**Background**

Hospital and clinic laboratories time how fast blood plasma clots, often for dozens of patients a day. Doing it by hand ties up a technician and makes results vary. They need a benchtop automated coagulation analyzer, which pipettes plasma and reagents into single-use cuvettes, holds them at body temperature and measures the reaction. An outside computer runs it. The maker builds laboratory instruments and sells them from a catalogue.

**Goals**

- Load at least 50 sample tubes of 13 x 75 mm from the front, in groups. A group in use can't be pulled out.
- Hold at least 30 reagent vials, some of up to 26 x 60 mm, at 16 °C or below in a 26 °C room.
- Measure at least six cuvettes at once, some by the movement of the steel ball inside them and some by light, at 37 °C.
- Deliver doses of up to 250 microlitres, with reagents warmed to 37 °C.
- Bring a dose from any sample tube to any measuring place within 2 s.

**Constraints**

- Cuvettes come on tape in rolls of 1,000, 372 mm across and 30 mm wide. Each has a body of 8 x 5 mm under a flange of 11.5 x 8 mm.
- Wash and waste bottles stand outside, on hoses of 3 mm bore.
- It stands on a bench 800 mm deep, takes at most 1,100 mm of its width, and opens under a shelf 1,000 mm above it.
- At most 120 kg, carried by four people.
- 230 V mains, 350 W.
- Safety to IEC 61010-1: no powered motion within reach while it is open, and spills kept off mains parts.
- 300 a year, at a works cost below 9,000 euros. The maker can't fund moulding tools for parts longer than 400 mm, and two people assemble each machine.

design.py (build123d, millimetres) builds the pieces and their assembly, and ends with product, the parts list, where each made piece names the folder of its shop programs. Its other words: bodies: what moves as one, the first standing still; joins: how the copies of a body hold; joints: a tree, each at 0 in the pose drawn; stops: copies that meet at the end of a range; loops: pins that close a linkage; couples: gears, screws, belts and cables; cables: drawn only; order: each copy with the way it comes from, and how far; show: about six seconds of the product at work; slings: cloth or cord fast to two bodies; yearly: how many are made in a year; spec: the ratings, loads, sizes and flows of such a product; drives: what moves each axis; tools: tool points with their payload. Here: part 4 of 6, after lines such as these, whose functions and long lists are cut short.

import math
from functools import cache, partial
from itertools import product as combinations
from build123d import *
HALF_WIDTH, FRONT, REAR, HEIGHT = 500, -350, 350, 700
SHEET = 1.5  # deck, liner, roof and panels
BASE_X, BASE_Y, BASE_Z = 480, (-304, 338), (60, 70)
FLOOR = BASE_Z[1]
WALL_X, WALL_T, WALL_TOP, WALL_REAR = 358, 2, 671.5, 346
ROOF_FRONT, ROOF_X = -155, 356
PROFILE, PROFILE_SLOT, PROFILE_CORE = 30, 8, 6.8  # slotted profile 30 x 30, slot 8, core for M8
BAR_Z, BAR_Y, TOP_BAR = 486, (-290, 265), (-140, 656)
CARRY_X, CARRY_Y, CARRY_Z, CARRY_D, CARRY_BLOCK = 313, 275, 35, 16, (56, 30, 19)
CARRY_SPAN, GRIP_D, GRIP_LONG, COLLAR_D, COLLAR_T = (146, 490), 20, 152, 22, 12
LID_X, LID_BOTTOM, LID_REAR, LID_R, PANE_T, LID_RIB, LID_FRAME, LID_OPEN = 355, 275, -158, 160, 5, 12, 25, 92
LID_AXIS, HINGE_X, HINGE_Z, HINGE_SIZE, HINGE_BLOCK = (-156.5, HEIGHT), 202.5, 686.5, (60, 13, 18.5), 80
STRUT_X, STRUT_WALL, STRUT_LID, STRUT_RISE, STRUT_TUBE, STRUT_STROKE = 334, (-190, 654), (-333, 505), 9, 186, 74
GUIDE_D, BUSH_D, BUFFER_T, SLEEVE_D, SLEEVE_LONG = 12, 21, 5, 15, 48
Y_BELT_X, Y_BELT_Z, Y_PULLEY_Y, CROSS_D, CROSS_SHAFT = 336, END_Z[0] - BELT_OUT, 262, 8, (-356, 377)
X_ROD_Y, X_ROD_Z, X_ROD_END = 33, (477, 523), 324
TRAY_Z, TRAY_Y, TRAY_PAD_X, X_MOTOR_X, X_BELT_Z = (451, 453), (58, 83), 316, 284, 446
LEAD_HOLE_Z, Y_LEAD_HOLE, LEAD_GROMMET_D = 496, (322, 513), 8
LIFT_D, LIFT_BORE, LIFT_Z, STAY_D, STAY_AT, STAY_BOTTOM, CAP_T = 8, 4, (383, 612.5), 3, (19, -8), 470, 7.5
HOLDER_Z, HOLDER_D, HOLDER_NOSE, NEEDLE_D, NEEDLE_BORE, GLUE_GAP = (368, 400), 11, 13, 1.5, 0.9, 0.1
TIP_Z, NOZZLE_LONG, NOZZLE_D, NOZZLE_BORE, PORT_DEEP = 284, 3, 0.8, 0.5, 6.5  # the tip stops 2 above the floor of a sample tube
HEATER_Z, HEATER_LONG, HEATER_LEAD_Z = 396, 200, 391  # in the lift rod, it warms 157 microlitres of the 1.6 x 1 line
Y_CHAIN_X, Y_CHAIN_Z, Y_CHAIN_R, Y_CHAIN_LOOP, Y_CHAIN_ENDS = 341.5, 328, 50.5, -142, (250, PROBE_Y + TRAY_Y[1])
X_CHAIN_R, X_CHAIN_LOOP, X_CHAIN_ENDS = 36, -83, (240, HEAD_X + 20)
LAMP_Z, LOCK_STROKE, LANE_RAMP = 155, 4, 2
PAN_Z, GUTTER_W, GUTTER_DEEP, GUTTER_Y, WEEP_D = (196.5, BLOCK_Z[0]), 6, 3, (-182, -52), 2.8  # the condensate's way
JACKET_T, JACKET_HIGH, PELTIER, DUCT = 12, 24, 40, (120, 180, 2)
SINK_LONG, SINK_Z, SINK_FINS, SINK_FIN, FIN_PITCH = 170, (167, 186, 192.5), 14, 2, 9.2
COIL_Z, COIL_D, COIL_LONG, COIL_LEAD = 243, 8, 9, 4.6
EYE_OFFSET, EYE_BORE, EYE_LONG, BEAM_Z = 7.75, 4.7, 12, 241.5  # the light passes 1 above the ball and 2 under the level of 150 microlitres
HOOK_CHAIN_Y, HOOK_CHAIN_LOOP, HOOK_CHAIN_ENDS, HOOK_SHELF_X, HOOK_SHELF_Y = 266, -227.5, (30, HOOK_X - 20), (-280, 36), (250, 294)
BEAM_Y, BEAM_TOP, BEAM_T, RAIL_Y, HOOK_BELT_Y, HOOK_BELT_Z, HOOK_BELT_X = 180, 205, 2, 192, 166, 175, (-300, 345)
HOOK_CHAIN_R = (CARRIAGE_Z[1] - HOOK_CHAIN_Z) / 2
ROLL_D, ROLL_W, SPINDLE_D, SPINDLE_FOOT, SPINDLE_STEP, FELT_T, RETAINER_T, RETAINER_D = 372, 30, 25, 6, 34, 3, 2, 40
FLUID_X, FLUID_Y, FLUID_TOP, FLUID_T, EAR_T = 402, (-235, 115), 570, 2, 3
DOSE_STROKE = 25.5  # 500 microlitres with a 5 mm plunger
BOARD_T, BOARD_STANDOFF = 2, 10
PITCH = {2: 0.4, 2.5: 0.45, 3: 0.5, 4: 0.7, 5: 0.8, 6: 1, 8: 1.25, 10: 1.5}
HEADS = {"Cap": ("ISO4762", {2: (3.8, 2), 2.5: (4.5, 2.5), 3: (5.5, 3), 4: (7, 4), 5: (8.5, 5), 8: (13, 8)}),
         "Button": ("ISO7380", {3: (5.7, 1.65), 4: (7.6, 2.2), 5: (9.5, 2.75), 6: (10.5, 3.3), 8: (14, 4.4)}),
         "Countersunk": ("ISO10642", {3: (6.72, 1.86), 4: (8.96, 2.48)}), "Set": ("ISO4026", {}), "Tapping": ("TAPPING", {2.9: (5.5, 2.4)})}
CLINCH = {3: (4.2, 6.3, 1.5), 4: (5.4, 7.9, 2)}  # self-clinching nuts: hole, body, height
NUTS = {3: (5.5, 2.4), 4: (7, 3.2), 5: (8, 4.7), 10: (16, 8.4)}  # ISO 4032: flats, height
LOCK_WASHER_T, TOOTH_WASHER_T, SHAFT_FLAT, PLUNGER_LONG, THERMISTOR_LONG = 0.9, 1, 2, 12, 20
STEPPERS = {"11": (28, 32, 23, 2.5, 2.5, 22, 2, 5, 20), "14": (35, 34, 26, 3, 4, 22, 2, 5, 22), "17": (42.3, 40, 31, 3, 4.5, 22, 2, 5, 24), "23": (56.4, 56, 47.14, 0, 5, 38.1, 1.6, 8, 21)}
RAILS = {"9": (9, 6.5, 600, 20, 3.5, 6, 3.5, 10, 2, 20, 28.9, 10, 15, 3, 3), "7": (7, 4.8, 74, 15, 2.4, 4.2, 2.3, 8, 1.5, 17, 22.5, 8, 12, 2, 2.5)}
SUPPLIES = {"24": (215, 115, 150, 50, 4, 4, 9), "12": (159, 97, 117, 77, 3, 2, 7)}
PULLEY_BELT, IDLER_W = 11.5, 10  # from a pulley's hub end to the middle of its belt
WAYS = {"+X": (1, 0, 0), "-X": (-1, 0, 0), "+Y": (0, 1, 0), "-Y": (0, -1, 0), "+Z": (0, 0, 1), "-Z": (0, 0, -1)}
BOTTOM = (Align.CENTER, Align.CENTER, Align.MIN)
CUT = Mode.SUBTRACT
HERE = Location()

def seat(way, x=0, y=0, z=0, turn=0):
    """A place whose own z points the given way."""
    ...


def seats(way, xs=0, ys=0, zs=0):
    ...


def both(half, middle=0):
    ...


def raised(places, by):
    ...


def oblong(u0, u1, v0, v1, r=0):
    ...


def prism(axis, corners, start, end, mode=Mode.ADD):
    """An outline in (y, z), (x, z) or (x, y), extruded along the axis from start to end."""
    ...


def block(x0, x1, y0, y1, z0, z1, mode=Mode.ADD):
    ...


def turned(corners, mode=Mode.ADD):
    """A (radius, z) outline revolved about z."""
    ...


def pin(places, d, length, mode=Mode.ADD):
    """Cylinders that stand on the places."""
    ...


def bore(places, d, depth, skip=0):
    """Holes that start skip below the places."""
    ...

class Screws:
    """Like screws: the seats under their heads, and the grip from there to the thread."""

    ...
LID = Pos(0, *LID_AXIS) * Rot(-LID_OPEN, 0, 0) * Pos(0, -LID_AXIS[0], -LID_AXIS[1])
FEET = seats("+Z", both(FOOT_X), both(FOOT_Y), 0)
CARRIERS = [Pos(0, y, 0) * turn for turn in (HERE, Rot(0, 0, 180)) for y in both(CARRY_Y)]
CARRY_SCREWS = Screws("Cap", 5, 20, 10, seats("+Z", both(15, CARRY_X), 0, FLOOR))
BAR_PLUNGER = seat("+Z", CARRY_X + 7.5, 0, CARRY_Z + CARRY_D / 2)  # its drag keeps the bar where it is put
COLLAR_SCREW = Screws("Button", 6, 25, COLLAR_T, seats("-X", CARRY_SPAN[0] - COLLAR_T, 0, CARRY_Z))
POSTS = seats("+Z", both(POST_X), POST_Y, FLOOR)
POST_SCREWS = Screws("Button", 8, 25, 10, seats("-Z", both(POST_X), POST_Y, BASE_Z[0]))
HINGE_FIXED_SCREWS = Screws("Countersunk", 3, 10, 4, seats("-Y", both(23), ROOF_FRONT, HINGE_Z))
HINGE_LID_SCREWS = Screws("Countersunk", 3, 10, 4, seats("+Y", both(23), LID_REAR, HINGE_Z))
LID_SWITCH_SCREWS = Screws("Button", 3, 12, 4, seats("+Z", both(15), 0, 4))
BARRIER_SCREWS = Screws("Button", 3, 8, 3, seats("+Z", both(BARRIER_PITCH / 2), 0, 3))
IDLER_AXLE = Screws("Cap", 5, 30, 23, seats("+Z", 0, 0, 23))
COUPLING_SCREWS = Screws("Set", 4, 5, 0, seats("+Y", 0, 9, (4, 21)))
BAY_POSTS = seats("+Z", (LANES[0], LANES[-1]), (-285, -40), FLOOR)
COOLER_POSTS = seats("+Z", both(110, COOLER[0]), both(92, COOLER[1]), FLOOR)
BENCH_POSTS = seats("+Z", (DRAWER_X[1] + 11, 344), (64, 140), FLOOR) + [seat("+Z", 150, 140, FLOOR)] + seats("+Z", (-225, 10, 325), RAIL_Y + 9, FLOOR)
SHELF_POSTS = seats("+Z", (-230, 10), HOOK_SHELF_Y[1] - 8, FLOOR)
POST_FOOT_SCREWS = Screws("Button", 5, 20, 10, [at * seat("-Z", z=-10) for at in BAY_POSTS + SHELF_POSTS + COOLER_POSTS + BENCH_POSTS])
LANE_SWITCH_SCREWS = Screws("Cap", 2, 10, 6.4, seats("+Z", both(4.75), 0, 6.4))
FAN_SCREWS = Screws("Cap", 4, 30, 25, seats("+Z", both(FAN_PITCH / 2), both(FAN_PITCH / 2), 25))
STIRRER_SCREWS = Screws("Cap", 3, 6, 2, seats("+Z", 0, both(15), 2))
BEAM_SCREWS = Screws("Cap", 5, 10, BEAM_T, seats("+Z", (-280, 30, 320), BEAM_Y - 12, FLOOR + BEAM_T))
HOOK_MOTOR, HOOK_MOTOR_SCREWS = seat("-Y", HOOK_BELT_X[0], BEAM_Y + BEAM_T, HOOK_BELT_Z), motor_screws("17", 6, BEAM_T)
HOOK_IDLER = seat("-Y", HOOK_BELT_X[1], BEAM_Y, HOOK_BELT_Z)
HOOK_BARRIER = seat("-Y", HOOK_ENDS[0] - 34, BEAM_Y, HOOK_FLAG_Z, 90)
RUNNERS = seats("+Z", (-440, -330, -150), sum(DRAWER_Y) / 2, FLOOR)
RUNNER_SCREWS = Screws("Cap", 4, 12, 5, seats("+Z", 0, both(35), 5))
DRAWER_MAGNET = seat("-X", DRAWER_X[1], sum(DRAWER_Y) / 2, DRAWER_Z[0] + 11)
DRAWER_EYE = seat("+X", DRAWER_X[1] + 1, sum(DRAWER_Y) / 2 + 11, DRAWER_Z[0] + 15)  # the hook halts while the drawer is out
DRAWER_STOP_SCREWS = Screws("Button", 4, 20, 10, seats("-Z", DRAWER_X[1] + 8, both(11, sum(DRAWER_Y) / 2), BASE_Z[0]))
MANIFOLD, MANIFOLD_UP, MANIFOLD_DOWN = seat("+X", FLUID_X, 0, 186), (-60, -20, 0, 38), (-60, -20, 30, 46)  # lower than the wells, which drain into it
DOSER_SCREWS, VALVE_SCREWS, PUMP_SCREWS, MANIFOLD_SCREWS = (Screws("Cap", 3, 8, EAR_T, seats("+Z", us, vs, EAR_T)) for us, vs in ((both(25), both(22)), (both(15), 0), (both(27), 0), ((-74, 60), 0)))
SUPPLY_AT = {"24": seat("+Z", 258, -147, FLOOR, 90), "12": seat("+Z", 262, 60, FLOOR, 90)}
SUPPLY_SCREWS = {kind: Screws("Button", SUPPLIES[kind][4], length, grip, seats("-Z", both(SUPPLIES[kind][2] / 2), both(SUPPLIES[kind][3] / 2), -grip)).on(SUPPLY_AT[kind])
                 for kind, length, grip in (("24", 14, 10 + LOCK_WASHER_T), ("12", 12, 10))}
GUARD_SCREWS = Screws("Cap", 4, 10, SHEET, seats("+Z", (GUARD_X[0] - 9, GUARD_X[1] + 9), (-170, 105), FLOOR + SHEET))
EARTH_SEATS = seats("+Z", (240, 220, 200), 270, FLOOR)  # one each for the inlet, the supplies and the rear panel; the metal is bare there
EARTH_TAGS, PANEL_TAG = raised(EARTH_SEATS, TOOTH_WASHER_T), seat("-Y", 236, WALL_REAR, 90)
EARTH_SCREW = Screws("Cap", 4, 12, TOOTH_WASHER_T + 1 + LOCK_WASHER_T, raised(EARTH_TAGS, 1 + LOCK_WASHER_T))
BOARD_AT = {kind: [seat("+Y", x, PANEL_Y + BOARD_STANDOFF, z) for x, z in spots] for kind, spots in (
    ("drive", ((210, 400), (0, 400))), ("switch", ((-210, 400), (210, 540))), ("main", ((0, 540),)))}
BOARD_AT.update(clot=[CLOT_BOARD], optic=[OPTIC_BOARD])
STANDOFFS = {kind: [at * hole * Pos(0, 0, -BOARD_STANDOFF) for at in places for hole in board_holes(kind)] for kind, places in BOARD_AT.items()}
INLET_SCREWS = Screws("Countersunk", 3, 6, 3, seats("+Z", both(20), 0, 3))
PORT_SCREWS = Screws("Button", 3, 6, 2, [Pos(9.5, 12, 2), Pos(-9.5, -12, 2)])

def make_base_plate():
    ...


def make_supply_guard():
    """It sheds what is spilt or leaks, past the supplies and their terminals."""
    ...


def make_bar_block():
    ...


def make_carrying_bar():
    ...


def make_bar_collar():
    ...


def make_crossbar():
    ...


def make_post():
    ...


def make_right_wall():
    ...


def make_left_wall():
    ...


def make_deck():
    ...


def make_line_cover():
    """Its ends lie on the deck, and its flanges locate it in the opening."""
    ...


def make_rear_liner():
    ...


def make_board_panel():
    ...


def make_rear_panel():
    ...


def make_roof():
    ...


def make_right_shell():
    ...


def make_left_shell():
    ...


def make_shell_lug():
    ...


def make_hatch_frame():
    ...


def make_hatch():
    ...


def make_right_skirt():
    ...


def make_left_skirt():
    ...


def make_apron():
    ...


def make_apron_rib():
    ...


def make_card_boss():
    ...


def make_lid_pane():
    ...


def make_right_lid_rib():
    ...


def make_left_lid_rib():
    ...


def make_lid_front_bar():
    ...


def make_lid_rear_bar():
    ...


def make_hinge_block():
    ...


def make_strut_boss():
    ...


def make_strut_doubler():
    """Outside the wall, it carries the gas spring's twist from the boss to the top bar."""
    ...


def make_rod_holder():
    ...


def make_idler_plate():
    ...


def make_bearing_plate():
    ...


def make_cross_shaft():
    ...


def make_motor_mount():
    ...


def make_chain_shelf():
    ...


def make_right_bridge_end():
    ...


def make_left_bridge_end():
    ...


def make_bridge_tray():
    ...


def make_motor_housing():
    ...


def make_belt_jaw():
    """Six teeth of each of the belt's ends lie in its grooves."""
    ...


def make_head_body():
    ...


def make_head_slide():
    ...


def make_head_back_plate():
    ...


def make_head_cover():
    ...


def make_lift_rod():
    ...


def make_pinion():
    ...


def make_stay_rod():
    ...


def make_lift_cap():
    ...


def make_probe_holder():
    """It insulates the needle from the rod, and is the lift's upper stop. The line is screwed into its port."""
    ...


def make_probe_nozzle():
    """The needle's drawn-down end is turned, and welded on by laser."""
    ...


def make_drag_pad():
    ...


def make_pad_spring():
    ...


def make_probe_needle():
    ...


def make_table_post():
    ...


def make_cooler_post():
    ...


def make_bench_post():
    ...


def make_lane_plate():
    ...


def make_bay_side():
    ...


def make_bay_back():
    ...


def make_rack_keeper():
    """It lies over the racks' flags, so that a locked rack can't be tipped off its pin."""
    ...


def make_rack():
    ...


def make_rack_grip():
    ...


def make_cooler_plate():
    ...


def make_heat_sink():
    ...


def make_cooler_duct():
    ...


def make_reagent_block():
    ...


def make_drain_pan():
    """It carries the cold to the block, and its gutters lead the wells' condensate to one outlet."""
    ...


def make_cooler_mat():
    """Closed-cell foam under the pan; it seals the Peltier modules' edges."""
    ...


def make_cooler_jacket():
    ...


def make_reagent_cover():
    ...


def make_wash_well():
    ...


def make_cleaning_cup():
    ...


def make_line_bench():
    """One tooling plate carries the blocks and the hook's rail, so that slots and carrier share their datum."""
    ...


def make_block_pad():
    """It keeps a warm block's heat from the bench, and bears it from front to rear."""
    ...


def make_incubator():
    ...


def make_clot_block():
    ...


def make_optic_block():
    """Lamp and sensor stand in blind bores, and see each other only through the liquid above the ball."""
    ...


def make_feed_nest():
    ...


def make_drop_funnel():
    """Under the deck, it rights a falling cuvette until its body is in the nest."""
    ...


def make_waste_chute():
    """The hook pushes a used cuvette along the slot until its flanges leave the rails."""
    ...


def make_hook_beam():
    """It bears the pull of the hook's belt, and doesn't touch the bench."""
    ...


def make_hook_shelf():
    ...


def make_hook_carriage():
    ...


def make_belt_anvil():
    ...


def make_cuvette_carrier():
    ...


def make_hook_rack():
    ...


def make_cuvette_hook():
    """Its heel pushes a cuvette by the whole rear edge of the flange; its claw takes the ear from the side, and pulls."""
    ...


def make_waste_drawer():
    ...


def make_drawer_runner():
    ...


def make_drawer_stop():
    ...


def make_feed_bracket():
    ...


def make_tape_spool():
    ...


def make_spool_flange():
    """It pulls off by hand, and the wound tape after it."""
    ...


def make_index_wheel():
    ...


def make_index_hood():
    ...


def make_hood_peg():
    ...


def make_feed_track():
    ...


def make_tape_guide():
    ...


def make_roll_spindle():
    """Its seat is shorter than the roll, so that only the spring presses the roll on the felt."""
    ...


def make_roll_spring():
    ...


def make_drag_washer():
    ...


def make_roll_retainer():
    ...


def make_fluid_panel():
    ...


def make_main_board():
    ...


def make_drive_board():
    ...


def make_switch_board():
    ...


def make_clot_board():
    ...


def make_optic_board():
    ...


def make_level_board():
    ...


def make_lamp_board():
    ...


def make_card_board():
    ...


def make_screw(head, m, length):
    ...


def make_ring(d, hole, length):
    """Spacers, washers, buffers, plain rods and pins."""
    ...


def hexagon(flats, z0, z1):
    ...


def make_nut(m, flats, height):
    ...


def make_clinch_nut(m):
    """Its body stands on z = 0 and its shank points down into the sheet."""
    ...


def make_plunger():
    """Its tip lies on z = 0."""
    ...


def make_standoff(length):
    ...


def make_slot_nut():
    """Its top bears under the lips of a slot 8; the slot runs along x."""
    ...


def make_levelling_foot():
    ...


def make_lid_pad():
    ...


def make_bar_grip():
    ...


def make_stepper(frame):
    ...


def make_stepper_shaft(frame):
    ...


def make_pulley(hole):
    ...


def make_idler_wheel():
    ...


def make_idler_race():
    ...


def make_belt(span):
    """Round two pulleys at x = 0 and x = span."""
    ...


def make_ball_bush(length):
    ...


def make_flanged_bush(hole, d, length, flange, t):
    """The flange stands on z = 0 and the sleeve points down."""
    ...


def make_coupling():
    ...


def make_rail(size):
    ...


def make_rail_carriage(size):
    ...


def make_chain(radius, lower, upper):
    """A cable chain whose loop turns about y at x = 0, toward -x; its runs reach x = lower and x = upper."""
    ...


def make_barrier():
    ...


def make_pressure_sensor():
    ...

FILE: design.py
def hinge_half(face, way, knuckles, screws):
    length, width, deep = HINGE_SIZE
    with BuildPart() as half:
        prism("Y", oblong(*both(length / 2), *both(width / 2, HINGE_Z), width / 2), face, face + way * 4)
        prism("Y", oblong(*both(17), *both(width / 2, HINGE_Z), width / 2), face, face + way * (deep - 0.5))
        for x0, x1 in knuckles:
            block(x0, x1, face, face + way * 2, HINGE_Z, HEIGHT - 1)
            pin([seat("+X", x0, *LID_AXIS)], 5.6, x1 - x0)
        screws.clear()
    return half.part


@cache
def make_hinge_body():
    with BuildPart() as body:
        add(hinge_half(ROOF_FRONT, 1, ((-12, -7), (-2, 2), (7, 12)), HINGE_FIXED_SCREWS))
        pin([seat("+X", -12, *LID_AXIS)], 3, 24)
    return body.part


@cache
def make_hinge_leaf():
    with BuildPart() as leaf:
        add(hinge_half(LID_REAR, -1, ((-6.9, -2.1), (2.1, 6.9)), HINGE_LID_SCREWS))
        bore([seat("+X", 12, *LID_AXIS)], 3.08, 24)
    return leaf.part


STRUT_TIP = (LID * Pos(0, *STRUT_LID)).position
STRUT_WAY = (STRUT_TIP - Vector(0, *STRUT_WALL)).normalized()
STRUT_LONG = (STRUT_TIP - Vector(0, *STRUT_WALL)).length


@cache
def make_ball_stud():
    with BuildPart() as stud:
        hexagon(8, 0, 3)
        pin([Pos(0, 0, -8)], 6, 8)
        Cylinder(2.1, STRUT_RISE, align=BOTTOM)
        with Locations((0, 0, STRUT_RISE)):
            Sphere(4)
    return stud.part


def ball_socket(z, way):
    """A socket round a ball at z on the strut's axis; it is open toward -y, where the stud comes in."""
    prism("Y", oblong(-6, 6, z - 6, z + 6, 6), -2.4, 5.6)
    pin([Pos(0, 0, z + (5 if way > 0 else -11))], 7, 6)
    with Locations((0, 0, z)):
        Sphere(4.05, mode=CUT)


@cache
def make_gas_spring_tube():
    with BuildPart() as tube:
        turned([(0, 10), (7, 10, 3), (7, STRUT_TUBE, 1.5), (3.05, STRUT_TUBE), (3.05, STRUT_TUBE - 12), (5.55, STRUT_TUBE - 12), (5.55, STRUT_TUBE - 18 - STRUT_STROKE), (0, STRUT_TUBE - 18 - STRUT_STROKE)])
        ball_socket(0, 1)
    return tube.part


@cache
def make_gas_spring_rod():
    with BuildPart() as rod:
        turned([(0, STRUT_TUBE - 18), (5.5, STRUT_TUBE - 18), (5.5, STRUT_TUBE - 12), (3, STRUT_TUBE - 12), (3, STRUT_LONG - 10), (0, STRUT_LONG - 10)])
        ball_socket(STRUT_LONG, -1)
    return rod.part


@cache
def make_lid_switch():
    with BuildPart() as switch:
        prism("Z", oblong(-19, 19, -4, 4, 2), 0, 4)
        block(-11, 11, -4, 4, 0, 9)
        LID_SWITCH_SCREWS.clear()
    return switch.part


@cache
def make_lane_switch():
    """It lies on z = 0, and its lever is drawn pressed."""
    with BuildPart() as switch:
        block(-9.9, 9.9, -2.7, 7.5, 0, 6.4)
        block(-8, 8, 8.1, 8.4, 1.4, 5)
        block(-8, -6, 7, 8.4, 1.4, 5)  # the lever's hinge
        for x in (-8, 0, 8):
            block(*both(1.2, x), -5.9, -2.2, 2.9, 3.5)
        LANE_SWITCH_SCREWS.clear()
    return switch.part


@cache
def make_lock_coil():
    """Its M8 nose stands on z = 0."""
    with BuildPart() as coil:
        turned([(0, -26), (8, -26), (8, 0), (4, 0), (4, 8), (1.55, 8), (1.55, -6), (3.55, -6), (3.55, -16 - LOCK_STROKE), (0, -16 - LOCK_STROKE)])
    return coil.part


@cache
def make_lock_pin():
    with BuildPart() as plunger:
        turned([(0, -16 - LOCK_STROKE), (3.5, -16 - LOCK_STROKE), (3.5, -6 - LOCK_STROKE), (1.5, -6 - LOCK_STROKE), (1.5, 10.5), (0, 10.5)])
    return plunger.part


@cache
def make_slab(length, width, t):
    """Foil heaters and thermoelectric coolers."""
    with BuildPart() as slab:
        block(*both(length / 2), *both(width / 2), 0, t)
    return slab.part


@cache
def make_fan_frame():
    with BuildPart() as frame:
        prism("Z", oblong(-40, 40, -40, 40, 4), 0, 25)
        Hole(38.2)
        with PolarLocations(0, 2, 0, 180):
            Box(78, 3, 2.5, align=BOTTOM)
        Cylinder(17, 3, align=BOTTOM)
        Cylinder(2, 16, align=BOTTOM)
        pin([Pos(0, 0, 12)], 6, 4)
        bore(FAN_SCREWS.places, 4.3, 25)
    return frame.part


@cache
def make_fan_rotor():
    with BuildPart() as rotor:
        turned([(2.05, 4), (17, 4), (17, 23, 2), (0, 23), (0, 16.1), (3.05, 16.1), (3.05, 11.9), (2.05, 11.9)])
        with Locations(*[Rot(0, 0, 360 * k / 7) * Pos(25.5, 0, 13.5) * Rot(40, 0, 0) for k in range(7)]):
            Box(21, 22, 1.2)
    return rotor.part


@cache
def make_stirrer_motor():
    with BuildPart() as motor:
        prism("Z", oblong(-5, 5, -19, 19, 3), 0, 2)
        turned([(0, 0), (10, 0), (10, 19), (1.05, 19), (1.05, 15), (2.05, 15), (2.05, 12), (0, 12)])
        STIRRER_SCREWS.clear()
    return motor.part


@cache
def make_stirrer_magnet():
    with BuildPart() as rotor:
        turned([(0, 12.1), (2, 12.1), (2, 14.9), (1, 14.9), (1, 20.5), (9, 20.5), (9, 25), (0, 25)])
    return rotor.part


@cache
def make_barb(m, length, grip=0):
    """A hose barb whose thread points down; with a grip it is a bulkhead union with a second barb below."""
    with BuildPart() as barb:
        hexagon(m + 3, 0, 3)
        pin([Pos(0, 0, -length)], m, length)
        pin([Pos(0, 0, -length - 8 * bool(grip))], 4, length + 10 + 8 * bool(grip))
        Hole(1.2)
    return barb.part


@cache
def make_line_fitting():
    """Its thread and ferrule point down."""
    with BuildPart() as fitting:
        hexagon(3.2, 0, 4)
        pin([seat("-Z")], 3, PORT_DEEP - 2.5)
        pin([seat("-Z")], 2.4, PORT_DEEP)
        Hole(0.85)
    return fitting.part


@cache
def make_drive_coil():
    with BuildPart() as coil:
        turned([(0, 0), (1.5, 0), (1.5, 0.6), (COIL_D / 2, 0.6), (COIL_D / 2, COIL_LONG - 0.6), (1.5, COIL_LONG - 0.6), (1.5, COIL_LONG), (0, COIL_LONG)])
    return coil.part


@cache
def make_cuvette():
    """It hangs by its flanges from z = 0."""
    with BuildPart() as cuvette:
        prism("Y", [(-4, 0), (-4, -19.5, 3.9), (4, -19.5, 3.9), (4, 0)], -2.5, 2.5)
        block(-5.75, 5.75, -4, 4, 0, 1)
        block(4.4, 5.75, -1.5, 1.5, 1, 4.5)  # the ear that the hook takes
        prism("Y", [(-3.3, 2), (-3.3, -18.8, 3.2), (3.3, -18.8, 3.2), (3.3, 2)], -1.8, 1.8, CUT)
        with Locations((0, 0, -17.7)):
            Sphere(1.2)  # the steel ball
    return cuvette.part


@cache
def make_cuvette_roll():
    hub = SPINDLE_D / 2 + 0.2
    with BuildPart() as roll:
        turned([(hub, 0), (ROLL_D / 2, 0), (ROLL_D / 2, 2), (ROLL_D / 2 - 8, 2), (ROLL_D / 2 - 8, ROLL_W - 2), (ROLL_D / 2, ROLL_W - 2), (ROLL_D / 2, ROLL_W), (hub, ROLL_W)])
    return roll.part


@cache
def make_thumb_screw():
    with BuildPart() as screw:
        turned([(0, -12), (3, -12), (3, 0), (6, 0), (6, 10), (12, 10), (12, 15), (0, 15)])
    return screw.part


@cache
def make_doser_body():
    """Its back lies on z = 0 and the plunger runs along y: motor below, window on the lead screw, acrylic head above."""
    with BuildPart() as body:
        prism("Y", oblong(-21, 21, 0, 42, 4), -68, 34)
        prism("Z", oblong(-29, 29, -28, 28, 3), 0, EAR_T)
        block(-13, 13, -28, 28, 8, 42, CUT)
        prism("Y", oblong(-15, 15, 6, 36, 2), 34, 76)
        pin([seat("+Y", 0, 76, 21), seat("+Z", 0, 42, 36)], 8, 9)  # ports 1/4-28
        pin([seat("+Y", 0, 28, 21)], 5.08, 44, CUT)
        pin([seat("+Y", 0, 70, 21), seat("+Z", 0, 42, 21)], 1.7, 25, CUT)
        DOSER_SCREWS.clear()
    return body.part


@cache
def make_doser_plunger():
    with BuildPart() as plunger:
        block(-12.9, 12.9, -28, 28 - DOSE_STROKE, 8.1, 34)
        pin([seat("+Y", 0, 0, 21)], 5, 40)
    return plunger.part


@cache
def make_valve():
    with BuildPart() as valve:
        prism("Z", oblong(-19, 19, -6, 6, 3), 0, EAR_T)
        block(-11, 11, -11, 11, 0, 16)
        pin([Pos(0, 0, 16)], 20, 32)
        ports = [seat("+Y", 0, 11, 10), seat("-Y", 0, -11, 10)]
        pin(ports, 7, 8)
        bore(raised(ports, 8), 1.7, 19)
        VALVE_SCREWS.clear()
    return valve.part


@cache
def make_pump_body():
    with BuildPart() as body:
        prism("Z", oblong(-32, 32, -8, 8, 7), 0, EAR_T)
        turned([(0, -36), (14, -36), (14, 0), (21, 0), (21, 24, 2), (15, 24), (15, 6), (2.05, 6), (2.05, 0), (3.05, 0), (3.05, -4), (0, -4)])
        pin(seats("-Y", both(12), -16, 14), 5, 16)  # the ends of its tube
        PUMP_SCREWS.clear()
    return body.part


@cache
def make_pump_rotor():
    with BuildPart() as rotor:
        turned([(0, -3.9), (3, -3.9), (3, -0.1), (2, -0.1), (2, 7), (13, 7), (13, 9), (0, 9)])
        pin([Rot(0, 0, a) * Pos(8, 0, 9) for a in (0, 120, 240)], 10, 12)
    return rotor.part


@cache
def make_manifold():
    """One chamber deals out the wash liquid, the other gathers the drains."""
    barbs = seats("+Y", MANIFOLD_UP, 0, 14) + seats("-Y", MANIFOLD_DOWN, 0, 14)
    with BuildPart() as manifold:
        prism("Z", oblong(-80, 66, -7, 7, 3), 0, EAR_T)
        prism("X", oblong(-7, 7, 0, 21, 2), -68, 54)
        pin(barbs, 4, 18)
        pin(barbs, 2.4, 18, CUT)
        for start, end in ((-64, 4), (26, 50)):
            pin([seat("+X", start, 0, 14)], 5, end - start, CUT)
        MANIFOLD_SCREWS.clear()
    return manifold.part


@cache
def make_supply(kind):
    length, width, along, across, m, _, terminals = SUPPLIES[kind]
    with BuildPart() as supply:
        block(*both(length / 2), *both(width / 2), 0, 30)
        block(length / 2 - 17, length / 2, 2 - width / 2, width / 2 - 2, 16, 30, CUT)
        pin(seats("+Z", length / 2 - 8, [9.5 * (k - terminals // 2) for k in range(terminals)], 16), 6, 3)  # screw terminals
        with Locations((-8, 0, 30)):
            with GridLocations(12, 0, int(length / 16), 1):
                Box(4, width - 30, 2, mode=CUT)
        bore(seats("-Z", both(along / 2), both(across / 2), 0), m, 5)
    return supply.part


@cache
def make_inlet():
    with BuildPart() as inlet:
        prism("Z", [(-15.5, -25.7, 2), (15.5, -25.7, 2), (25, -3, 4), (25, 3, 4), (15.5, 25.7, 2), (-15.5, 25.7, 2), (-25, 3, 4), (-25, -3, 4)], 0, 3)
        prism("Z", oblong(-13.5, 13.5, -23.5, 23.5, 2), -24, 0)
        prism("Z", [(-12, -22), (12, -22), (12, -11), (7, -6), (-7, -6), (-12, -11)], -14, 3, CUT)
        for x, y in ((-7, -16), (7, -16), (0, -12)):
            block(x - 1, x + 1, y - 2, y + 2, -14, -2)
            block(x - 0.4, x + 0.4, y - 2.4, y + 2.4, -32, -24)
        block(-11, 11, -3, 4, 3, 3.8)  # fuse drawer
        prism("X", [(8, 3), (21, 3), (21, 6.5), (8, 4.5)], -9, 9)  # rocker
        INLET_SCREWS.clear()
    return inlet.part


@cache
def make_data_port(width, height):
    with BuildPart() as port:
        prism("Z", oblong(-13, 13, -15.5, 15.5, 3), 0, 2)
        pin([Pos(0, 0, -22)], 23.5, 22)
        block(*both(width / 2), *both(height / 2), -10, 2, CUT)
        PORT_SCREWS.clear()
    return port.part


@cache
def make_grommet(hole, inner, t):
    r, way = hole / 2, inner / 2
    with BuildPart() as grommet:
        turned([(way, -t - 2), (r - 0.5, -t - 2), (r + 1, -t), (r, -t), (r, 0), (2 * r - way, 0), (2 * r - way, 2, 0.8), (way, 2)])
    return grommet.part


@cache
def make_level_socket():
    with BuildPart() as socket:
        hexagon(11, 0, 3)
        pin([Pos(0, 0, -9)], 8, 20)
        bore([Pos(0, 0, 11)], 5.5, 7)
    return socket.part


@cache
def make_earth_tag():
    with BuildPart() as tag:
        Cylinder(4, 1, align=BOTTOM)
        block(-1.7, 1.7, 0, 16, 0, 1)
        block(-2, 2, 8, 16, 0, 3.6)
        Hole(2.15)
    return tag.part


# ================================================================ list of pieces
PIECES, SHAPES, PLACES, BODIES, JOINS = {}, {}, {}, {"frame": []}, []
ALU, EXTRUDED, BENT_ALU, STEEL, STAINLESS, ACETAL = "aluminium 6061-T6", "aluminium 6063-T6", "aluminium 5052-H32", "steel DC01", "stainless steel 304", "acetal (POM)"
WHITE, GREY, BLACK, BLUE, ZINC = "#f1f2f5 paint", "#5f6a83 paint", "#1d1e21 paint", "#0a74d2 plastic", "zinc steel"
ANODISED = "#1d1e21 anodised"


def made(name, make, material, finish, **more):
    PIECES[name], SHAPES[name] = {"folder": make.__name__[5:], "material": material, "finish": finish, **more}, make


def bought(name, sold_as, shape, material=None, finish=None, grams=None, **more):
    known = {"material": material, "finish": finish, "grams": grams, **more}
    PIECES[name], SHAPES[name] = {"bought": sold_as, **{key: value for key, value in known.items() if value}}, shape


def threads(places, m, depth, skip=0, male=False):
    return [{"male": male, "d": m, "pitch": PITCH[m], "from": tuple(a.position), "to": tuple(b.position)} for a, b in zip(raised(places, -skip), raised(places, -skip - depth))]


made("Base plate", make_base_plate, ALU, "aluminium")
made("Supply guard", make_supply_guard, "galvanised steel DX51D", ZINC)
made("Bar block", make_bar_block, ALU, "aluminium")
made("Carrying bar", make_carrying_bar, "alloy steel 42CrMo4", "chrome")
made("Bar collar", make_bar_collar, STAINLESS, "stainless steel")
made("Crossbar", make_crossbar, EXTRUDED, "aluminium")
made("Post", make_post, EXTRUDED, "aluminium")
made("Right wall", make_right_wall, STEEL, WHITE)
made("Left wall", make_left_wall, STEEL, WHITE)
made("Deck", make_deck, STEEL, WHITE)
made("Line cover", make_line_cover, STEEL, WHITE)
made("Rear liner", make_rear_liner, STEEL, WHITE)
made("Board panel", make_board_panel, "galvanised steel DX51D", ZINC)
made("Rear panel", make_rear_panel, STEEL, WHITE)
made("Roof", make_roof, STEEL, WHITE)
made("Right shell", make_right_shell, "ABS V0", WHITE)
made("Left shell", make_left_shell, "ABS V0", WHITE)
made("Shell lug", make_shell_lug, "ABS", "white plastic")
made("Hatch frame", make_hatch_frame, "ABS", "white plastic")
made("Hatch", make_hatch, STEEL, WHITE)
made("Right skirt", make_right_skirt, STEEL, GREY)
made("Left skirt", make_left_skirt, STEEL, GREY)
made("Apron", make_apron, "ABS V0", WHITE)
made("Apron rib", make_apron_rib, "ABS", "white plastic")
made("Card boss", make_card_boss, "ABS", "white plastic")
made("Lid pane", make_lid_pane, "acrylic", "#1e1819 plastic")
made("Right lid rib", make_right_lid_rib, ALU, BLACK)
made("Left lid rib", make_left_lid_rib, ALU, BLACK)
made("Lid front bar", make_lid_front_bar, ALU, BLACK)
made("Lid rear bar", make_lid_rear_bar, ALU, BLACK)
made("Hinge block", make_hinge_block, ALU, ANODISED)
made("Strut boss", make_strut_boss, "stainless steel 303", "stainless steel")
made("Strut doubler", make_strut_doubler, "mild steel S235", ZINC)
made("Rod holder", make_rod_holder, ALU, ANODISED)
made("Idler plate", make_idler_plate, ALU, ANODISED)
made("Bearing plate", make_bearing_plate, ALU, ANODISED)
made("Cross shaft", make_cross_shaft, "stainless steel 303", "ground steel")
made("Motor mount", make_motor_mount, "galvanised steel DX51D", ZINC)
made("Chain shelf", make_chain_shelf, STEEL, "#55575c paint")
made("Right bridge end", make_right_bridge_end, ALU, ANODISED)
made("Left bridge end", make_left_bridge_end, ALU, ANODISED)
made("Bridge tray", make_bridge_tray, STEEL, BLACK)
made("Motor housing", make_motor_housing, BENT_ALU, BLACK)
made("Belt jaw", make_belt_jaw, ALU, ANODISED)
made("Head body", make_head_body, ALU, ANODISED)
made("Head slide", make_head_slide, ALU, ANODISED)
made("Head back plate", make_head_back_plate, BENT_ALU, ANODISED)
made("Head cover", make_head_cover, BENT_ALU, "#2a2b2f paint")
made("Lift rod", make_lift_rod, STAINLESS, "stainless steel")
made("Pinion", make_pinion, "brass C360", "brass")
made("Stay rod", make_stay_rod, "hardened shaft steel", "chrome")
made("Lift cap", make_lift_cap, ALU, ANODISED)
made("Probe holder", make_probe_holder, "PPSU", "#a8a8a4 plastic")
made("Probe needle", make_probe_needle, "stainless steel 316", "stainless steel")
made("Probe nozzle", make_probe_nozzle, "stainless steel 316", "stainless steel")
made("Drag pad", make_drag_pad, ACETAL, "white plastic")
made("Pad spring", make_pad_spring, STAINLESS, "stainless steel")
made("Cooler post", make_cooler_post, ALU, "aluminium")
made("Table post", make_table_post, ALU, "aluminium")
made("Bench post", make_bench_post, ALU, "aluminium")
made("Lane plate", make_lane_plate, ALU, ANODISED)
made("Bay side", make_bay_side, STEEL, WHITE)
made("Bay back", make_bay_back, BENT_ALU, "#0b0b0c anodised")
made("Rack keeper", make_rack_keeper, ACETAL, "black plastic")
made("Rack", make_rack, "ABS", "#1c5cae plastic")
made("Rack grip", make_rack_grip, "ABS", "#a4a7a8 plastic")
made("Blue rack grip", make_rack_grip, "ABS", BLUE)
made("Cooler plate", make_cooler_plate, BENT_ALU, "aluminium")
made("Heat sink", make_heat_sink, EXTRUDED, "aluminium")
made("Reagent block", make_reagent_block, ALU, "aluminium")
made("Drain pan", make_drain_pan, ALU, "aluminium")
made("Cooler mat", make_cooler_mat, "foam", "dark grey plastic")
made("Cooler duct", make_cooler_duct, EXTRUDED, "aluminium")
made("Cooler jacket", make_cooler_jacket, "foam", "dark grey plastic")
made("Reagent cover", make_reagent_cover, STEEL, WHITE)
made("Wash well", make_wash_well, "stainless steel 316", "stainless steel")
made("Cleaning cup", make_cleaning_cup, "stainless steel 316", "stainless steel")
made("Line bench", make_line_bench, ALU, "aluminium")
made("Block pad", make_block_pad, "phenolic laminate", "#6b4a2b plastic")
made("Incubator", make_incubator, ALU, "aluminium")
made("Clot block", make_clot_block, ALU, ANODISED)
made("Optic block", make_optic_block, ALU, ANODISED)
made("Feed nest", make_feed_nest, ALU, "aluminium")
made("Drop funnel", make_drop_funnel, ACETAL, "white plastic")
made("Waste chute", make_waste_chute, ACETAL, "white plastic")
made("Hook beam", make_hook_beam, "galvanised steel DX51D", ZINC)
made("Hook shelf", make_hook_shelf, "galvanised steel DX51D", ZINC)
made("Hook carriage", make_hook_carriage, ALU, "aluminium")
made("Belt anvil", make_belt_anvil, ALU, "aluminium")
made("Cuvette carrier", make_cuvette_carrier, ACETAL, "white plastic")
made("Hook rack", make_hook_rack, ACETAL, "white plastic")
made("Cuvette hook", make_cuvette_hook, ALU, "aluminium")
made("Waste drawer", make_waste_drawer, "galvanised steel DX51D", GREY)  # it takes a waste bag
made("Drawer runner", make_drawer_runner, ACETAL, "white plastic")
made("Drawer stop", make_drawer_stop, ALU, "aluminium")
made("Feed bracket", make_feed_bracket, STAINLESS, "stainless steel")
made("Tape spool", make_tape_spool, ACETAL, "white plastic")
made("Spool flange", make_spool_flange, ACETAL, "white plastic")
made("Index wheel", make_index_wheel, ACETAL, "white plastic")
made("Index hood", make_index_hood, ACETAL, "white plastic")
made("Hood peg", make_hood_peg, "stainless steel 303", "stainless steel")
made("Feed track", make_feed_track, ALU, "aluminium")
made("Tape guide", make_tape_guide, "stainless steel 303", "stainless steel")
made("Roll spindle", make_roll_spindle, ALU, "aluminium")
made("Drag washer", make_drag_washer, "felt", "grey felt")
made("Roll retainer", make_roll_retainer, STAINLESS, "stainless steel")
made("Roll spring", make_roll_spring, STAINLESS, "stainless steel")
made("Fluid panel", make_fluid_panel, STAINLESS, "stainless steel")
for bare in (make_main_board, make_drive_board, make_switch_board, make_clot_board, make_optic_board, make_level_board, make_lamp_board, make_card_board):
    made(bare.__name__[5:].replace("_", " ").capitalize(), bare, "FR4", "green plastic")

for size, torque, amps, grams in (("11", 0.06, 0.7, 110), ("14", 0.18, 0.8, 180), ("17", 0.42, 1.5, 280), ("23", 1.2, 2, 700)):
    side, length, pitch, m, deep, _, _, d, _ = STEPPERS[size]
    sold_as = f"hybrid stepper motor NEMA {size} with socket, {side:.0f} x {length}, shaft {d}{' with flat' * (d == 5)}, {torque} N m, {amps} A"
    bought(f"Stepper {size}", sold_as, partial(make_stepper, size), "laminated steel", "#26272a paint", grams - 6, threads=m and threads(seats("+Z", both(pitch / 2), both(pitch / 2)), m, deep))
    bought(f"Stepper {size} shaft", sold_as, partial(make_stepper_shaft, size), "stainless steel 303", "ground steel", 6)
for size, rail_grams, carriage_grams in (("9", 228, 16), ("7", 16, 10)):
    height, _, _, _, along, across, m, deep = RAILS[size][7:]
    sold_as = f"profile rail and carriage miniature {size}, standard, {RAILS[size][2]} long"
    bought(f"Rail {size}", sold_as, partial(make_rail, size), "bearing steel", "ground steel", rail_grams)
    bought(f"Rail {size} carriage", sold_as, partial(make_rail_carriage, size), "bearing steel", "ground steel", carriage_grams, threads=threads(seats("+Z", both(along / 2), both(across / 2), height), m, deep))
for hole in (5, 8):
    bought(f"Pulley {hole}", f"timing pulley GT2, 20 teeth, 6 mm belt, bore {hole}", partial(make_pulley, hole), "aluminium", "aluminium", 6, threads=threads([seat("+X", 8, 0, 3.5)], 3, 8 - hole / 2))
BELT_SPANS = {"Y belt": 2 * Y_PULLEY_Y, "X belt": X_MOTOR_X + TRAY_PAD_X, "Hook belt": HOOK_BELT_X[1] - HOOK_BELT_X[0]}
for name, span in BELT_SPANS.items():
    bought(name, f"timing belt round-tooth 2 mm, 6 wide, open, cut to {2 * span + 40}", partial(make_belt, span), "rubber", "black rubber", round(span / 62), flexible=True)
for kind, watts, amps, grams in (("24", 200, 8.4, 720), ("12", 150, 12.5, 480)):
    length, width, along, across, m, deep, _ = SUPPLIES[kind]
    bought(f"Supply {kind} V", f"enclosed power supply 100-240 V to {kind} V {watts} W, {amps} A, {length} x {width} x 30", partial(make_supply, kind), "aluminium", "aluminium", grams,
           threads=threads(seats("-Z", both(along / 2), both(across / 2)), m, deep))
for m in CLINCH:
    bought(f"Clinch nut M{m}", f"CLINCH M{m}", partial(make_clinch_nut, m))
for m, sizes in NUTS.items():
    bought(f"Nut M{m}", f"ISO4032 M{m}", partial(make_nut, m, *sizes))
for length in (10, 20):
    bought(f"Standoff {length}", f"hexagon standoff male-female M3 x {length}", partial(make_standoff, length), "brass", "brass", length / 7,
           threads=threads([HERE], 3, 6, male=True) + threads([Pos(0, 0, length)], 3, 6.5))
for name, sold_as, sizes, material, finish, grams in (
        ("Y rod", "hardened ground linear shaft 12 h6 x 520", (GUIDE_D, 0, BAR_Y[1] - BAR_Y[0] - PROFILE - 5), "bearing steel", "chrome", 462),
        ("X rod", "hardened ground linear shaft 12 h6 x 648", (GUIDE_D, 0, 2 * X_ROD_END), "bearing steel", "chrome", 575),
        ("Buffer ring", "rubber stop ring 12 x 25 x 5", (25, GUIDE_D - 0.3, BUFFER_T), "rubber NBR", "black rubber", 2.3),
        ("Buffer sleeve", "aluminium spacer 12.2 x 15 x 48", (SLEEVE_D, GUIDE_D + 0.2, SLEEVE_LONG), "aluminium", BLACK, 8),
        ("Idler spacer", "brass spacer 5.2 x 12 x 9", (12, 5.2, 9), "brass", "brass", 7), ("Idler washer", "brass spacer 5.2 x 12 x 4", (12, 5.2, 4), "brass", "brass", 3),
        ("Tray spacer", "aluminium spacer 5.3 x 10 x 10", (10, 5.3, 10), "aluminium", BLACK, 1.5), ("Pulley shim", "spacer sleeve 8.1 x 10.5 x 2.5", (10.5, 8.1, 2.5), "stainless steel 303", "stainless steel", 0.7),
        ("Board spacer", "nylon spacer 3.2 x 6 x 5", (6, 3.2, 5), "PA6", "white plastic", 0.1), ("Block dowel", "ISO2338 3x20", (3, 0, 20), None, "stainless steel", None),
        ("Clinch standoff", "STANDOFF M3x10", (CLINCH[3][0], 3, BOARD_STANDOFF), None, None, None),
        ("Barrier stud", "STUD M3x8", (3, 0, 8), None, "blackened steel", None), ("Earth stud", "STUD M4x10", (4, 0, 10), None, None, None),
        ("Lock washer", "spring lock washer M4, DIN 127 B, 4.1 x 7.6 x 0.9", (7.6, 4.1, LOCK_WASHER_T), "zinc steel", ZINC, 0.2),
        ("Tooth washer", "serrated lock washer M4, DIN 6798 A, stainless, 4.3 x 8", (8, 4.3, TOOTH_WASHER_T), STAINLESS, "stainless steel", 0.2),
        ("Cuvette sensor", "cylindrical reflex sensor 5 V, 4 x 15", (4, 0, 15), STAINLESS, "stainless steel", 1),
        ("Light pipe", "light pipe 14 long, for a 3 mm hole", (2.95, 0, 14), "PC", "#77777a plastic", 0.1),
        ("Hatch magnet", "MAGNET 8x4", (8, 0, 4), None, None, None), ("Lid magnet", "MAGNET 10x10", (10, 0, 10), None, None, None), ("Drawer magnet", "MAGNET 10x5", (10, 0, 5), None, None, None),
        ("Washer M3", "ISO7089 M3", (7, 3.2, 0.5), None, None, None), ("Foot washer", "ISO7089 M10", (20, 10.5, 2), None, None, None), ("Flag pin", "ISO2338 4x40", (4, 0, 40), None, "blackened steel", None),
        ("Probe heater", "sleeve heater 24 V 4 W with thermistor and thermal fuse, 200 long, for a 1.6 mm tube", (LIFT_BORE - GLUE_GAP, 1.7, HEATER_LONG), "silicone", "#c8562c rubber", 3),
        ("Thermistor", "NTC thermistor probe 10 k, 4 x 20", (4, 0, THERMISTOR_LONG), STAINLESS, "stainless steel", 1), ("Sense coil", "eddy-current sensing coil 5 x 6, 220 uH", (5, 0, 6), "copper", "copper", 0.5),
        ("Photometer lamp", "three-colour side-emitting LED 3 V 0.06 W, violet, yellow and red, 4.6 x 12", (4.6, 0, EYE_LONG), "PC", "red plastic", 0.3),
        ("Photosensor", "side-looking photodiode with filter, 4.6 x 12", (4.6, 0, EYE_LONG), "PC", "black plastic", 0.3),
        ("Bearing inner ring", "BEARING 688", (10.6, 8, 5), None, None, None), ("Bearing outer ring", "BEARING 688", (16, 10.7, 5), None, None, None)):
    bought(name, sold_as, partial(make_ring, *sizes), material, finish, grams)
bought("Levelling foot", "levelling foot M10 x 40, steel base 60, 350 kg", make_levelling_foot, "zinc steel", "chrome", 150, threads=threads([Pos(0, 0, FLOOR - 0.5)], 10, 40, male=True))
bought("Lid pad", "FOOT 12x3", make_lid_pad, finish="#55565e rubber")
bought("Drag plunger", "spring plunger M4 x 12, acetal pin, 6 to 16 N", make_plunger, "stainless steel 303", "stainless steel", 0.8, threads=threads([Pos(0, 0, PLUNGER_LONG + 0.7)], 4, PLUNGER_LONG, male=True))
bought("Panel nut", "ISO4035 M8", partial(make_nut, 8, 13, 4))
bought("Slot nut", "slot nut M5 for slot 8", make_slot_nut, "zinc steel", ZINC, 6, threads=threads([Pos(0, 0, 1.5)], 5, 7))
bought("Bar grip", "PVC handle grip 16 x 152", make_bar_grip, "PVC", "black plastic", 25)
bought("Idler race", "toothed idler GT2, 20 teeth, on ball bearings, bore 5", make_idler_race, "bearing steel", "ground steel", 2)
bought("Idler wheel", "toothed idler GT2, 20 teeth, on ball bearings, bore 5", make_idler_wheel, "aluminium", BLACK, 4)
bought("Long ball bush", "linear ball bush 12 x 21 x 57, long, 657 N", partial(make_ball_bush, 57), "bearing steel", "ground steel", 80)
bought("Ball bush", "linear ball bush 12 x 21 x 30, standard, 410 N", partial(make_ball_bush, 30), "bearing steel", "ground steel", 42)
bought("Lift bush", "flanged plain bush 8 x 10 x 10, flange 15, plastic", partial(make_flanged_bush, 8, 10, 10, 15, 1), ACETAL, "dark grey plastic", 0.6)
bought("Lead bush", "cable bush 9 x 12 x 4, flange 15, nylon", partial(make_flanged_bush, 9, 12, 4, 15, 1), "PA6", "black plastic", 0.3)
bought("Wire bush", "cable bush 3.5 x 5 x 5, flange 7.5, nylon", partial(make_flanged_bush, 3.5, 4.95, 5, 7.5, 0.75), "PA6", "black plastic", 0.1)
bought("Stay bush", "flanged plain bush 3 x 4.5 x 5, flange 7.5, plastic", partial(make_flanged_bush, 3, 4.5, 5, 7.5, 0.75), ACETAL, "white plastic", 0.1)
bought("Coupling", "beam coupling 8 x 8, 19 x 25", make_coupling, "aluminium", "aluminium", 15, threads=threads(raised(COUPLING_SCREWS.places, 0.5), 4, 5.5))
bought("Y chain", "cable chain 11 x 21, R 50", partial(make_chain, Y_CHAIN_R, *(y - Y_CHAIN_LOOP for y in Y_CHAIN_ENDS)), "PA6", "#1b1b1c plastic", 170, flexible=True)
bought("X chain", "cable chain 11 x 21, R 36", partial(make_chain, X_CHAIN_R, *(x - X_CHAIN_LOOP for x in X_CHAIN_ENDS)), "PA6", "#1b1b1c plastic", 180, flexible=True)
bought("Hook chain", "cable chain 11 x 21, R 30", partial(make_chain, HOOK_CHAIN_R, *(x - HOOK_CHAIN_LOOP for x in HOOK_CHAIN_ENDS)), "PA6", "#1b1b1c plastic", 120, flexible=True)
bought("Light barrier", "slotted optical sensor 5 V, 5 mm slot", make_barrier, "PC", "black plastic", 2)
bought("Pressure sensor", "in-line liquid pressure sensor 5 V, ports 1/4-28", make_pressure_sensor, "PPSU", "#2c2d30 plastic", 12)
bought("Hinge body", "concealed hinge 60 x 13", make_hinge_body, "zinc", "chrome", 28)
bought("Hinge leaf", "concealed hinge 60 x 13", make_hinge_leaf, "zinc", "chrome", 26)
GAS_SPRING = "gas spring 6/14, stroke 74, length 277, 150 N, ball sockets"  # the open lid asks 95 N of each
bought("Ball stud", GAS_SPRING, make_ball_stud, "zinc steel", "chrome", 6, threads=threads([HERE], 6, 8, male=True))
bought("Gas spring tube", GAS_SPRING, make_gas_spring_tube, "mild steel S235", "black paint", 90)
bought("Gas spring rod", GAS_SPRING, make_gas_spring_rod, "steel C45", "chrome", 30)
bought("Lid switch", "magnetic reed safety switch 24 V, screw mounted", make_lid_switch, "PA6", "black plastic", 6)
bought("Hatch switch", PIECES["Lid switch"]["bought"], make_lid_switch, "PA6", "black plastic", 6)
bought("Drawer switch", PIECES["Lid switch"]["bought"], make_lid_switch, "PA6", "black plastic", 6)
bought("Lane switch", "snap-action switch with hinged lever, 20 x 10 x 6.4, 24 V, 0.16 N", make_lane_switch, "PBT-GF30", "black plastic", 2)
bought("Lock coil", "tubular push solenoid 24 V 2 W, stroke 4, spring return", make_lock_coil, "zinc steel", ZINC, 32, threads=threads([Pos(0, 0, 8)], 8, 8, male=True))
bought("Lock pin", "tubular push solenoid 24 V 2 W, stroke 4, spring return", make_lock_pin, "stainless steel 430", "ground steel", 4)
bought("Thermoelectric cooler", "Peltier module 40 x 40, 12 V 48 W", partial(make_slab, PELTIER, PELTIER, PAN_Z[0] - SINK_Z[2]), "ceramic", "white plastic", 22)
bought("Heating foil", "silicone heating foil 70 x 24, 24 V 10 W, with thermal fuse", partial(make_slab, 70, 24, 1.5), "silicone", "#c8562c rubber", 5)
FAN = "axial fan with brushless motor 80 x 80 x 25, 12 V 2 W, 64 m3/h"
bought("Fan frame", FAN, make_fan_frame, "PBT-GF30", "black plastic", 50)
bought("Fan rotor", FAN, make_fan_rotor, "PBT-GF30", "black plastic", 30)
bought("Stirrer motor", "magnetic stirrer drive, DC motor 12 V 0.5 W", make_stirrer_motor, "zinc steel", ZINC, 20)
bought("Stirrer magnet", "magnetic stirrer drive, DC motor 12 V 0.5 W", make_stirrer_magnet, "neodymium", "dark grey plastic", 6)
bought("Jet fitting", "hose barb M5 for 3 mm tube", partial(make_barb, 5, 5), "stainless steel 316", "stainless steel", 2, threads=threads([HERE], 5, 5, male=True))
bought("Line fitting", "tube nut M3 with ferrule, for 1.6 mm tube, 70 bar", make_line_fitting, "PPSU", "#c9b98f plastic", 0.1, threads=threads([HERE], 3, PORT_DEEP - 2.5, male=True))
bought("Bulkhead union", "bulkhead hose union M8 for 3 mm tube", partial(make_barb, 8, 8, 1), "PP", "white plastic", 2, threads=threads([HERE], 8, 8, male=True))
bought("Level socket", "circular panel socket M8, 4 poles, for the bottles' level switches", make_level_socket, "brass", "chrome", 8, threads=threads([HERE], 8, 9, male=True))
bought("Drive coil", "iron-core drive coil 8 x 9, 24 V 0.5 W", make_drive_coil, "copper", "copper", 2.5)
bought("Cuvette", "single-use cuvette with steel ball", make_cuvette, "PS", "clear", 0.4, prop=True)
bought("Cuvette roll", "roll of 1000 cuvettes on tape", make_cuvette_roll, "PS", "#dfe3e8 plastic", 900, prop=True)
bought("Thumb screw", "knurled thumb screw DIN 464 M6 x 12", make_thumb_screw, STAINLESS, "stainless steel", 28, threads=threads([HERE], 6, 12, male=True))
DOSER = "piston dosing pump 500 uL, ceramic plunger, lead screw stepper 24 V, with home sensor"
bought("Doser body", DOSER, make_doser_body, "aluminium", "aluminium", 480)
bought("Doser plunger", DOSER, make_doser_plunger, "ceramic", "white plastic", 30)
bought("Valve", "2/2 diaphragm isolation valve 24 V 2.5 W", make_valve, "PPSU", "#c9b98f plastic", 75)
bought("Pump body", "peristaltic pump 24 V 5 W, 150 mL/min, 2 bar, with gear motor", make_pump_body, "PC", "#3f6fb5 plastic", 170)
bought("Pump rotor", "peristaltic pump 24 V 5 W, 150 mL/min, 2 bar, with gear motor", make_pump_rotor, ACETAL, "white plastic", 10)
bought("Manifold", "barbed manifold for 3 mm tube, two chambers, 1 to 4 and 2 to 1", make_manifold, "PP", "white plastic", 30)

bought("Mains inlet", "IEC appliance inlet with switch, filter and fuse, C14, 10 A, screwed", make_inlet, "PA6 V0", "black plastic", 40)
bought("USB port", "USB-B panel socket, D flange", partial(make_data_port, 8.5, 8), "zinc", BLACK, 18)
bought("Network port", "RJ45 panel socket, D flange", partial(make_data_port, 12, 9), "zinc", BLACK, 18)
bought("Grommet", "rubber grommet 25 / 19 for 2 mm sheet", partial(make_grommet, 25, 19, WALL_T), "rubber EPDM", "black rubber", 3, flexible=True)
bought("Lead grommet", "rubber grommet 8 / 5 for 1.5 mm sheet", partial(make_grommet, LEAD_GROMMET_D, 5, SHEET), "rubber EPDM", "#c9cbce rubber", 0.4, flexible=True)
bought("Earth tag", "ring terminal M4, 1.5 mm2", make_earth_tag, "copper", "tin", 1)


# ================================================================ assembly, step by step
# Set screws, plungers and the screws of all that moves go in with thread locker. Painted panels stay bare under their screws and nuts, which earth them.
def put(name, places=(HERE,), way="own", travel=80, body="frame", join=None, on=HERE, **more):
    """Adds copies, and gives their steps. They come from way; "own" and "back" are each copy's own +z and -z.
    body, and the other copy in join = (copy, how), may be lists with one entry a copy."""
    places, first, steps = [on * at for at in places], len(PLACES.setdefault(name, [])), {}
    PLACES[name] += places
    for k, at in enumerate(places):
        copy, mine = f"{name}-{first + k + 1}", lambda value: value if isinstance(value, str) else value[k]
        BODIES.setdefault(mine(body), []).append(copy)
        JOINS.extend([[copy, mine(join[0]), join[1]]] if join else [])
        source = way if isinstance(way, tuple) else WAYS.get(way) or tuple(round(v, 4) + 0.0 for v in Plane(at).z_dir * (1 if way == "own" else -1))
        steps.setdefault(source, {"put": [], **({} if "path" in more else {"from": source, "travel": travel}), **more})["put"].append(copy)
    return list(steps.values())


def unit(fixed, moving, places, way="back", travel=80, body="frame", moves=(), on=HERE):
    """The two parts of bought units, which go in together."""
    steps = []
    for at, other in zip(places, moves):
        (step,), (twin,) = put(fixed, [at], way, travel, body, on=on), put(moving, [at], way, travel, other, on=on)
        steps.append({**step, "put": step["put"] + twin["put"]})
    return steps


def screw(screws, body="frame", on=HERE, **more):
    size = f"M{screws.m}x{screws.length}".lstrip("M" if screws.head == "Tapping" else "")
    name = f"{screws.head} screw {size}"
    bought(name, f"{HEADS[screws.head][0]} {size}", partial(make_screw, screws.head, screws.m, screws.length), finish="stainless steel")
    return put(name, screws.places, body=body, on=on, **{"travel": screws.length + 2, **more})


def aside(name, way, travel, *steps, **more):
    """A group that is built aside, then put in."""
    return [{"group": name, "steps": [step for some in steps for step in some]}, {"put": ["@" + name], "from": WAYS[way], "travel": travel, **more}]


def last(name, count=1):
    names = [f"{name}-{k + 1}" for k in range(len(PLACES[name]))][-count:]
    return names if count > 1 else names[0]


def sheet(name, *nuts, body="frame", on=HERE):
    """A sheet with its self-clinching nuts pressed in, each given as (screws, thickness)."""
    steps = put(name, body=body, on=on)
    for screws, t in nuts:
        steps += put(f"Clinch nut M{screws.m}", screws.behind(t), travel=3, body=body, join=(name + "-1", "press"), on=on)
    return steps


def stepper(size, place, screws, rotor, body="frame", on=HERE):
    return unit(f"Stepper {size}", f"Stepper {size} shaft", [place], "back", 26, body, [rotor], on) + screw(screws.on(place), body, on)


def pulley(hole, place, body, on=HERE, way="own", travel=20):
    return put(f"Pulley {hole}", [place], way, travel, body, on=on)


def pulley_screw(hole, place, body, on=HERE):
    return screw(Screws("Set", 3, 5, 0, [place * seat("+X", (SHAFT_FLAT if hole == 5 else hole / 2) + 5, 0, 3.5)]), body, on)


def idler(place, wheel, on=HERE):
    """A belt idler on its axle, 9 off the wall that carries it."""
    return (put("Idler spacer", [place], travel=10, on=on) + unit("Idler race", "Idler wheel", raised([place], 9), "own", 12, "frame", [wheel], on)
            + put("Idler washer", raised([place], 9 + IDLER_W), travel=6, on=on) + screw(IDLER_AXLE.on(place), on=on))


def barrier(places, body="frame", on=HERE):
    return put("Light barrier", places, travel=10, body=body, on=on) + screw(BARRIER_SCREWS.on(*places), body, on)


def jaw(place, screws, body, on=HERE, **more):
    return put("Belt jaw", [place], travel=4, body=body, on=on, **more) + screw(screws, body, on, **more)


def boards(kind):
    feet = put("Standoff 10", STANDOFFS[kind], travel=8) if kind in ("clot", "optic") else put("Clinch standoff", STANDOFFS[kind], "back", 12, join=("Board panel-1", "press"))
    return (feet + put(f"{kind.capitalize()} board", BOARD_AT[kind], travel=20)
            + screw(Screws("Button", 3, 6, BOARD_T, raised(STANDOFFS[kind], BOARD_STANDOFF + BOARD_T))))


def hook_drive_steps():
    drive = HOOK_MOTOR * Pos(0, 0, BEAM_Y + BEAM_T - HOOK_BELT_Y - PULLEY_BELT)
    return aside("hook drive", "+Z", 200, put("Hook beam"), stepper("17", HOOK_MOTOR, HOOK_MOTOR_SCREWS, "hook rotor"), pulley(5, drive, "hook rotor"), pulley_screw(5, drive, "hook rotor"),
                 idler(HOOK_IDLER, "hook idler"), put("Nut M5", [HOOK_IDLER * seat("-Z", z=-BEAM_T)], travel=10),
                 barrier([HOOK_BARRIER]), put("Nut M3", [at * Rot(0, 0, 30) for at in BARRIER_SCREWS.on(HOOK_BARRIER).behind(BEAM_T)], travel=6)) + screw(BEAM_SCREWS)


def base_steps():
    steps = put("Base plate", way="+Z") + put("Table post", BAY_POSTS + SHELF_POSTS) + put("Cooler post", COOLER_POSTS) + put("Bench post", BENCH_POSTS) + screw(POST_FOOT_SCREWS) + put("Post", POSTS) + screw(POST_SCREWS)
    for k, place in enumerate(CARRIERS):
        bar = f"carrying bar {k + 1}"
        along = seat("+X", CARRY_X + CARRY_BLOCK[0] / 2, 0, CARRY_Z)
        outward, inward = ("+X", "-X") if k < 2 else ("-X", "+X")
        steps += aside(bar, "-Z", 40, put("Bar block", [place]), put("Carrying bar", [place], outward, 200, bar),
                       put("Bar grip", [along], "own", GRIP_LONG, bar, (last("Carrying bar"), "glue"), place),
                       put("Bar collar", [seat("-X", CARRY_SPAN[0], 0, CARRY_Z)], "own", 15, bar, on=place), screw(COLLAR_SCREW, bar, place), put("Drag plunger", [BAR_PLUNGER], travel=20, on=place))
    steps += screw(CARRY_SCREWS.on(*CARRIERS))
    for k, place in enumerate(FEET):
        steps += aside(f"foot {k + 1}", "-Z", 20, put("Levelling foot", [place]), put("Nut M10", raised([place], BASE_Z[0] - 10.4), travel=22), put("Foot washer", raised([place], BASE_Z[0] - 2), travel=14))
    steps += put("Lock washer", raised(SUPPLY_SCREWS["24"].places, -LOCK_WASHER_T), travel=5)
    for kind, place in SUPPLY_AT.items():
        steps += put(f"Supply {kind} V", [place]) + screw(SUPPLY_SCREWS[kind])
    steps += hook_drive_steps() + put("Supply guard") + screw(GUARD_SCREWS)
    steps += put("Tooth washer", EARTH_SEATS) + put("Earth tag", EARTH_TAGS) + put("Lock washer", raised(EARTH_TAGS, 1)) + screw(EARTH_SCREW)
    steps += put("Drawer runner", RUNNERS) + screw(RUNNER_SCREWS.on(*RUNNERS))
    return steps + aside("drawer stop", "+Z", 40, put("Drawer stop"), put("Drawer magnet", raised([DRAWER_MAGNET], -5), travel=8, join=("Drawer stop-1", "glue")),
                         put("Cuvette sensor", [DRAWER_EYE], travel=18, join=("Drawer stop-1", "glue"))) + screw(DRAWER_STOP_SCREWS)
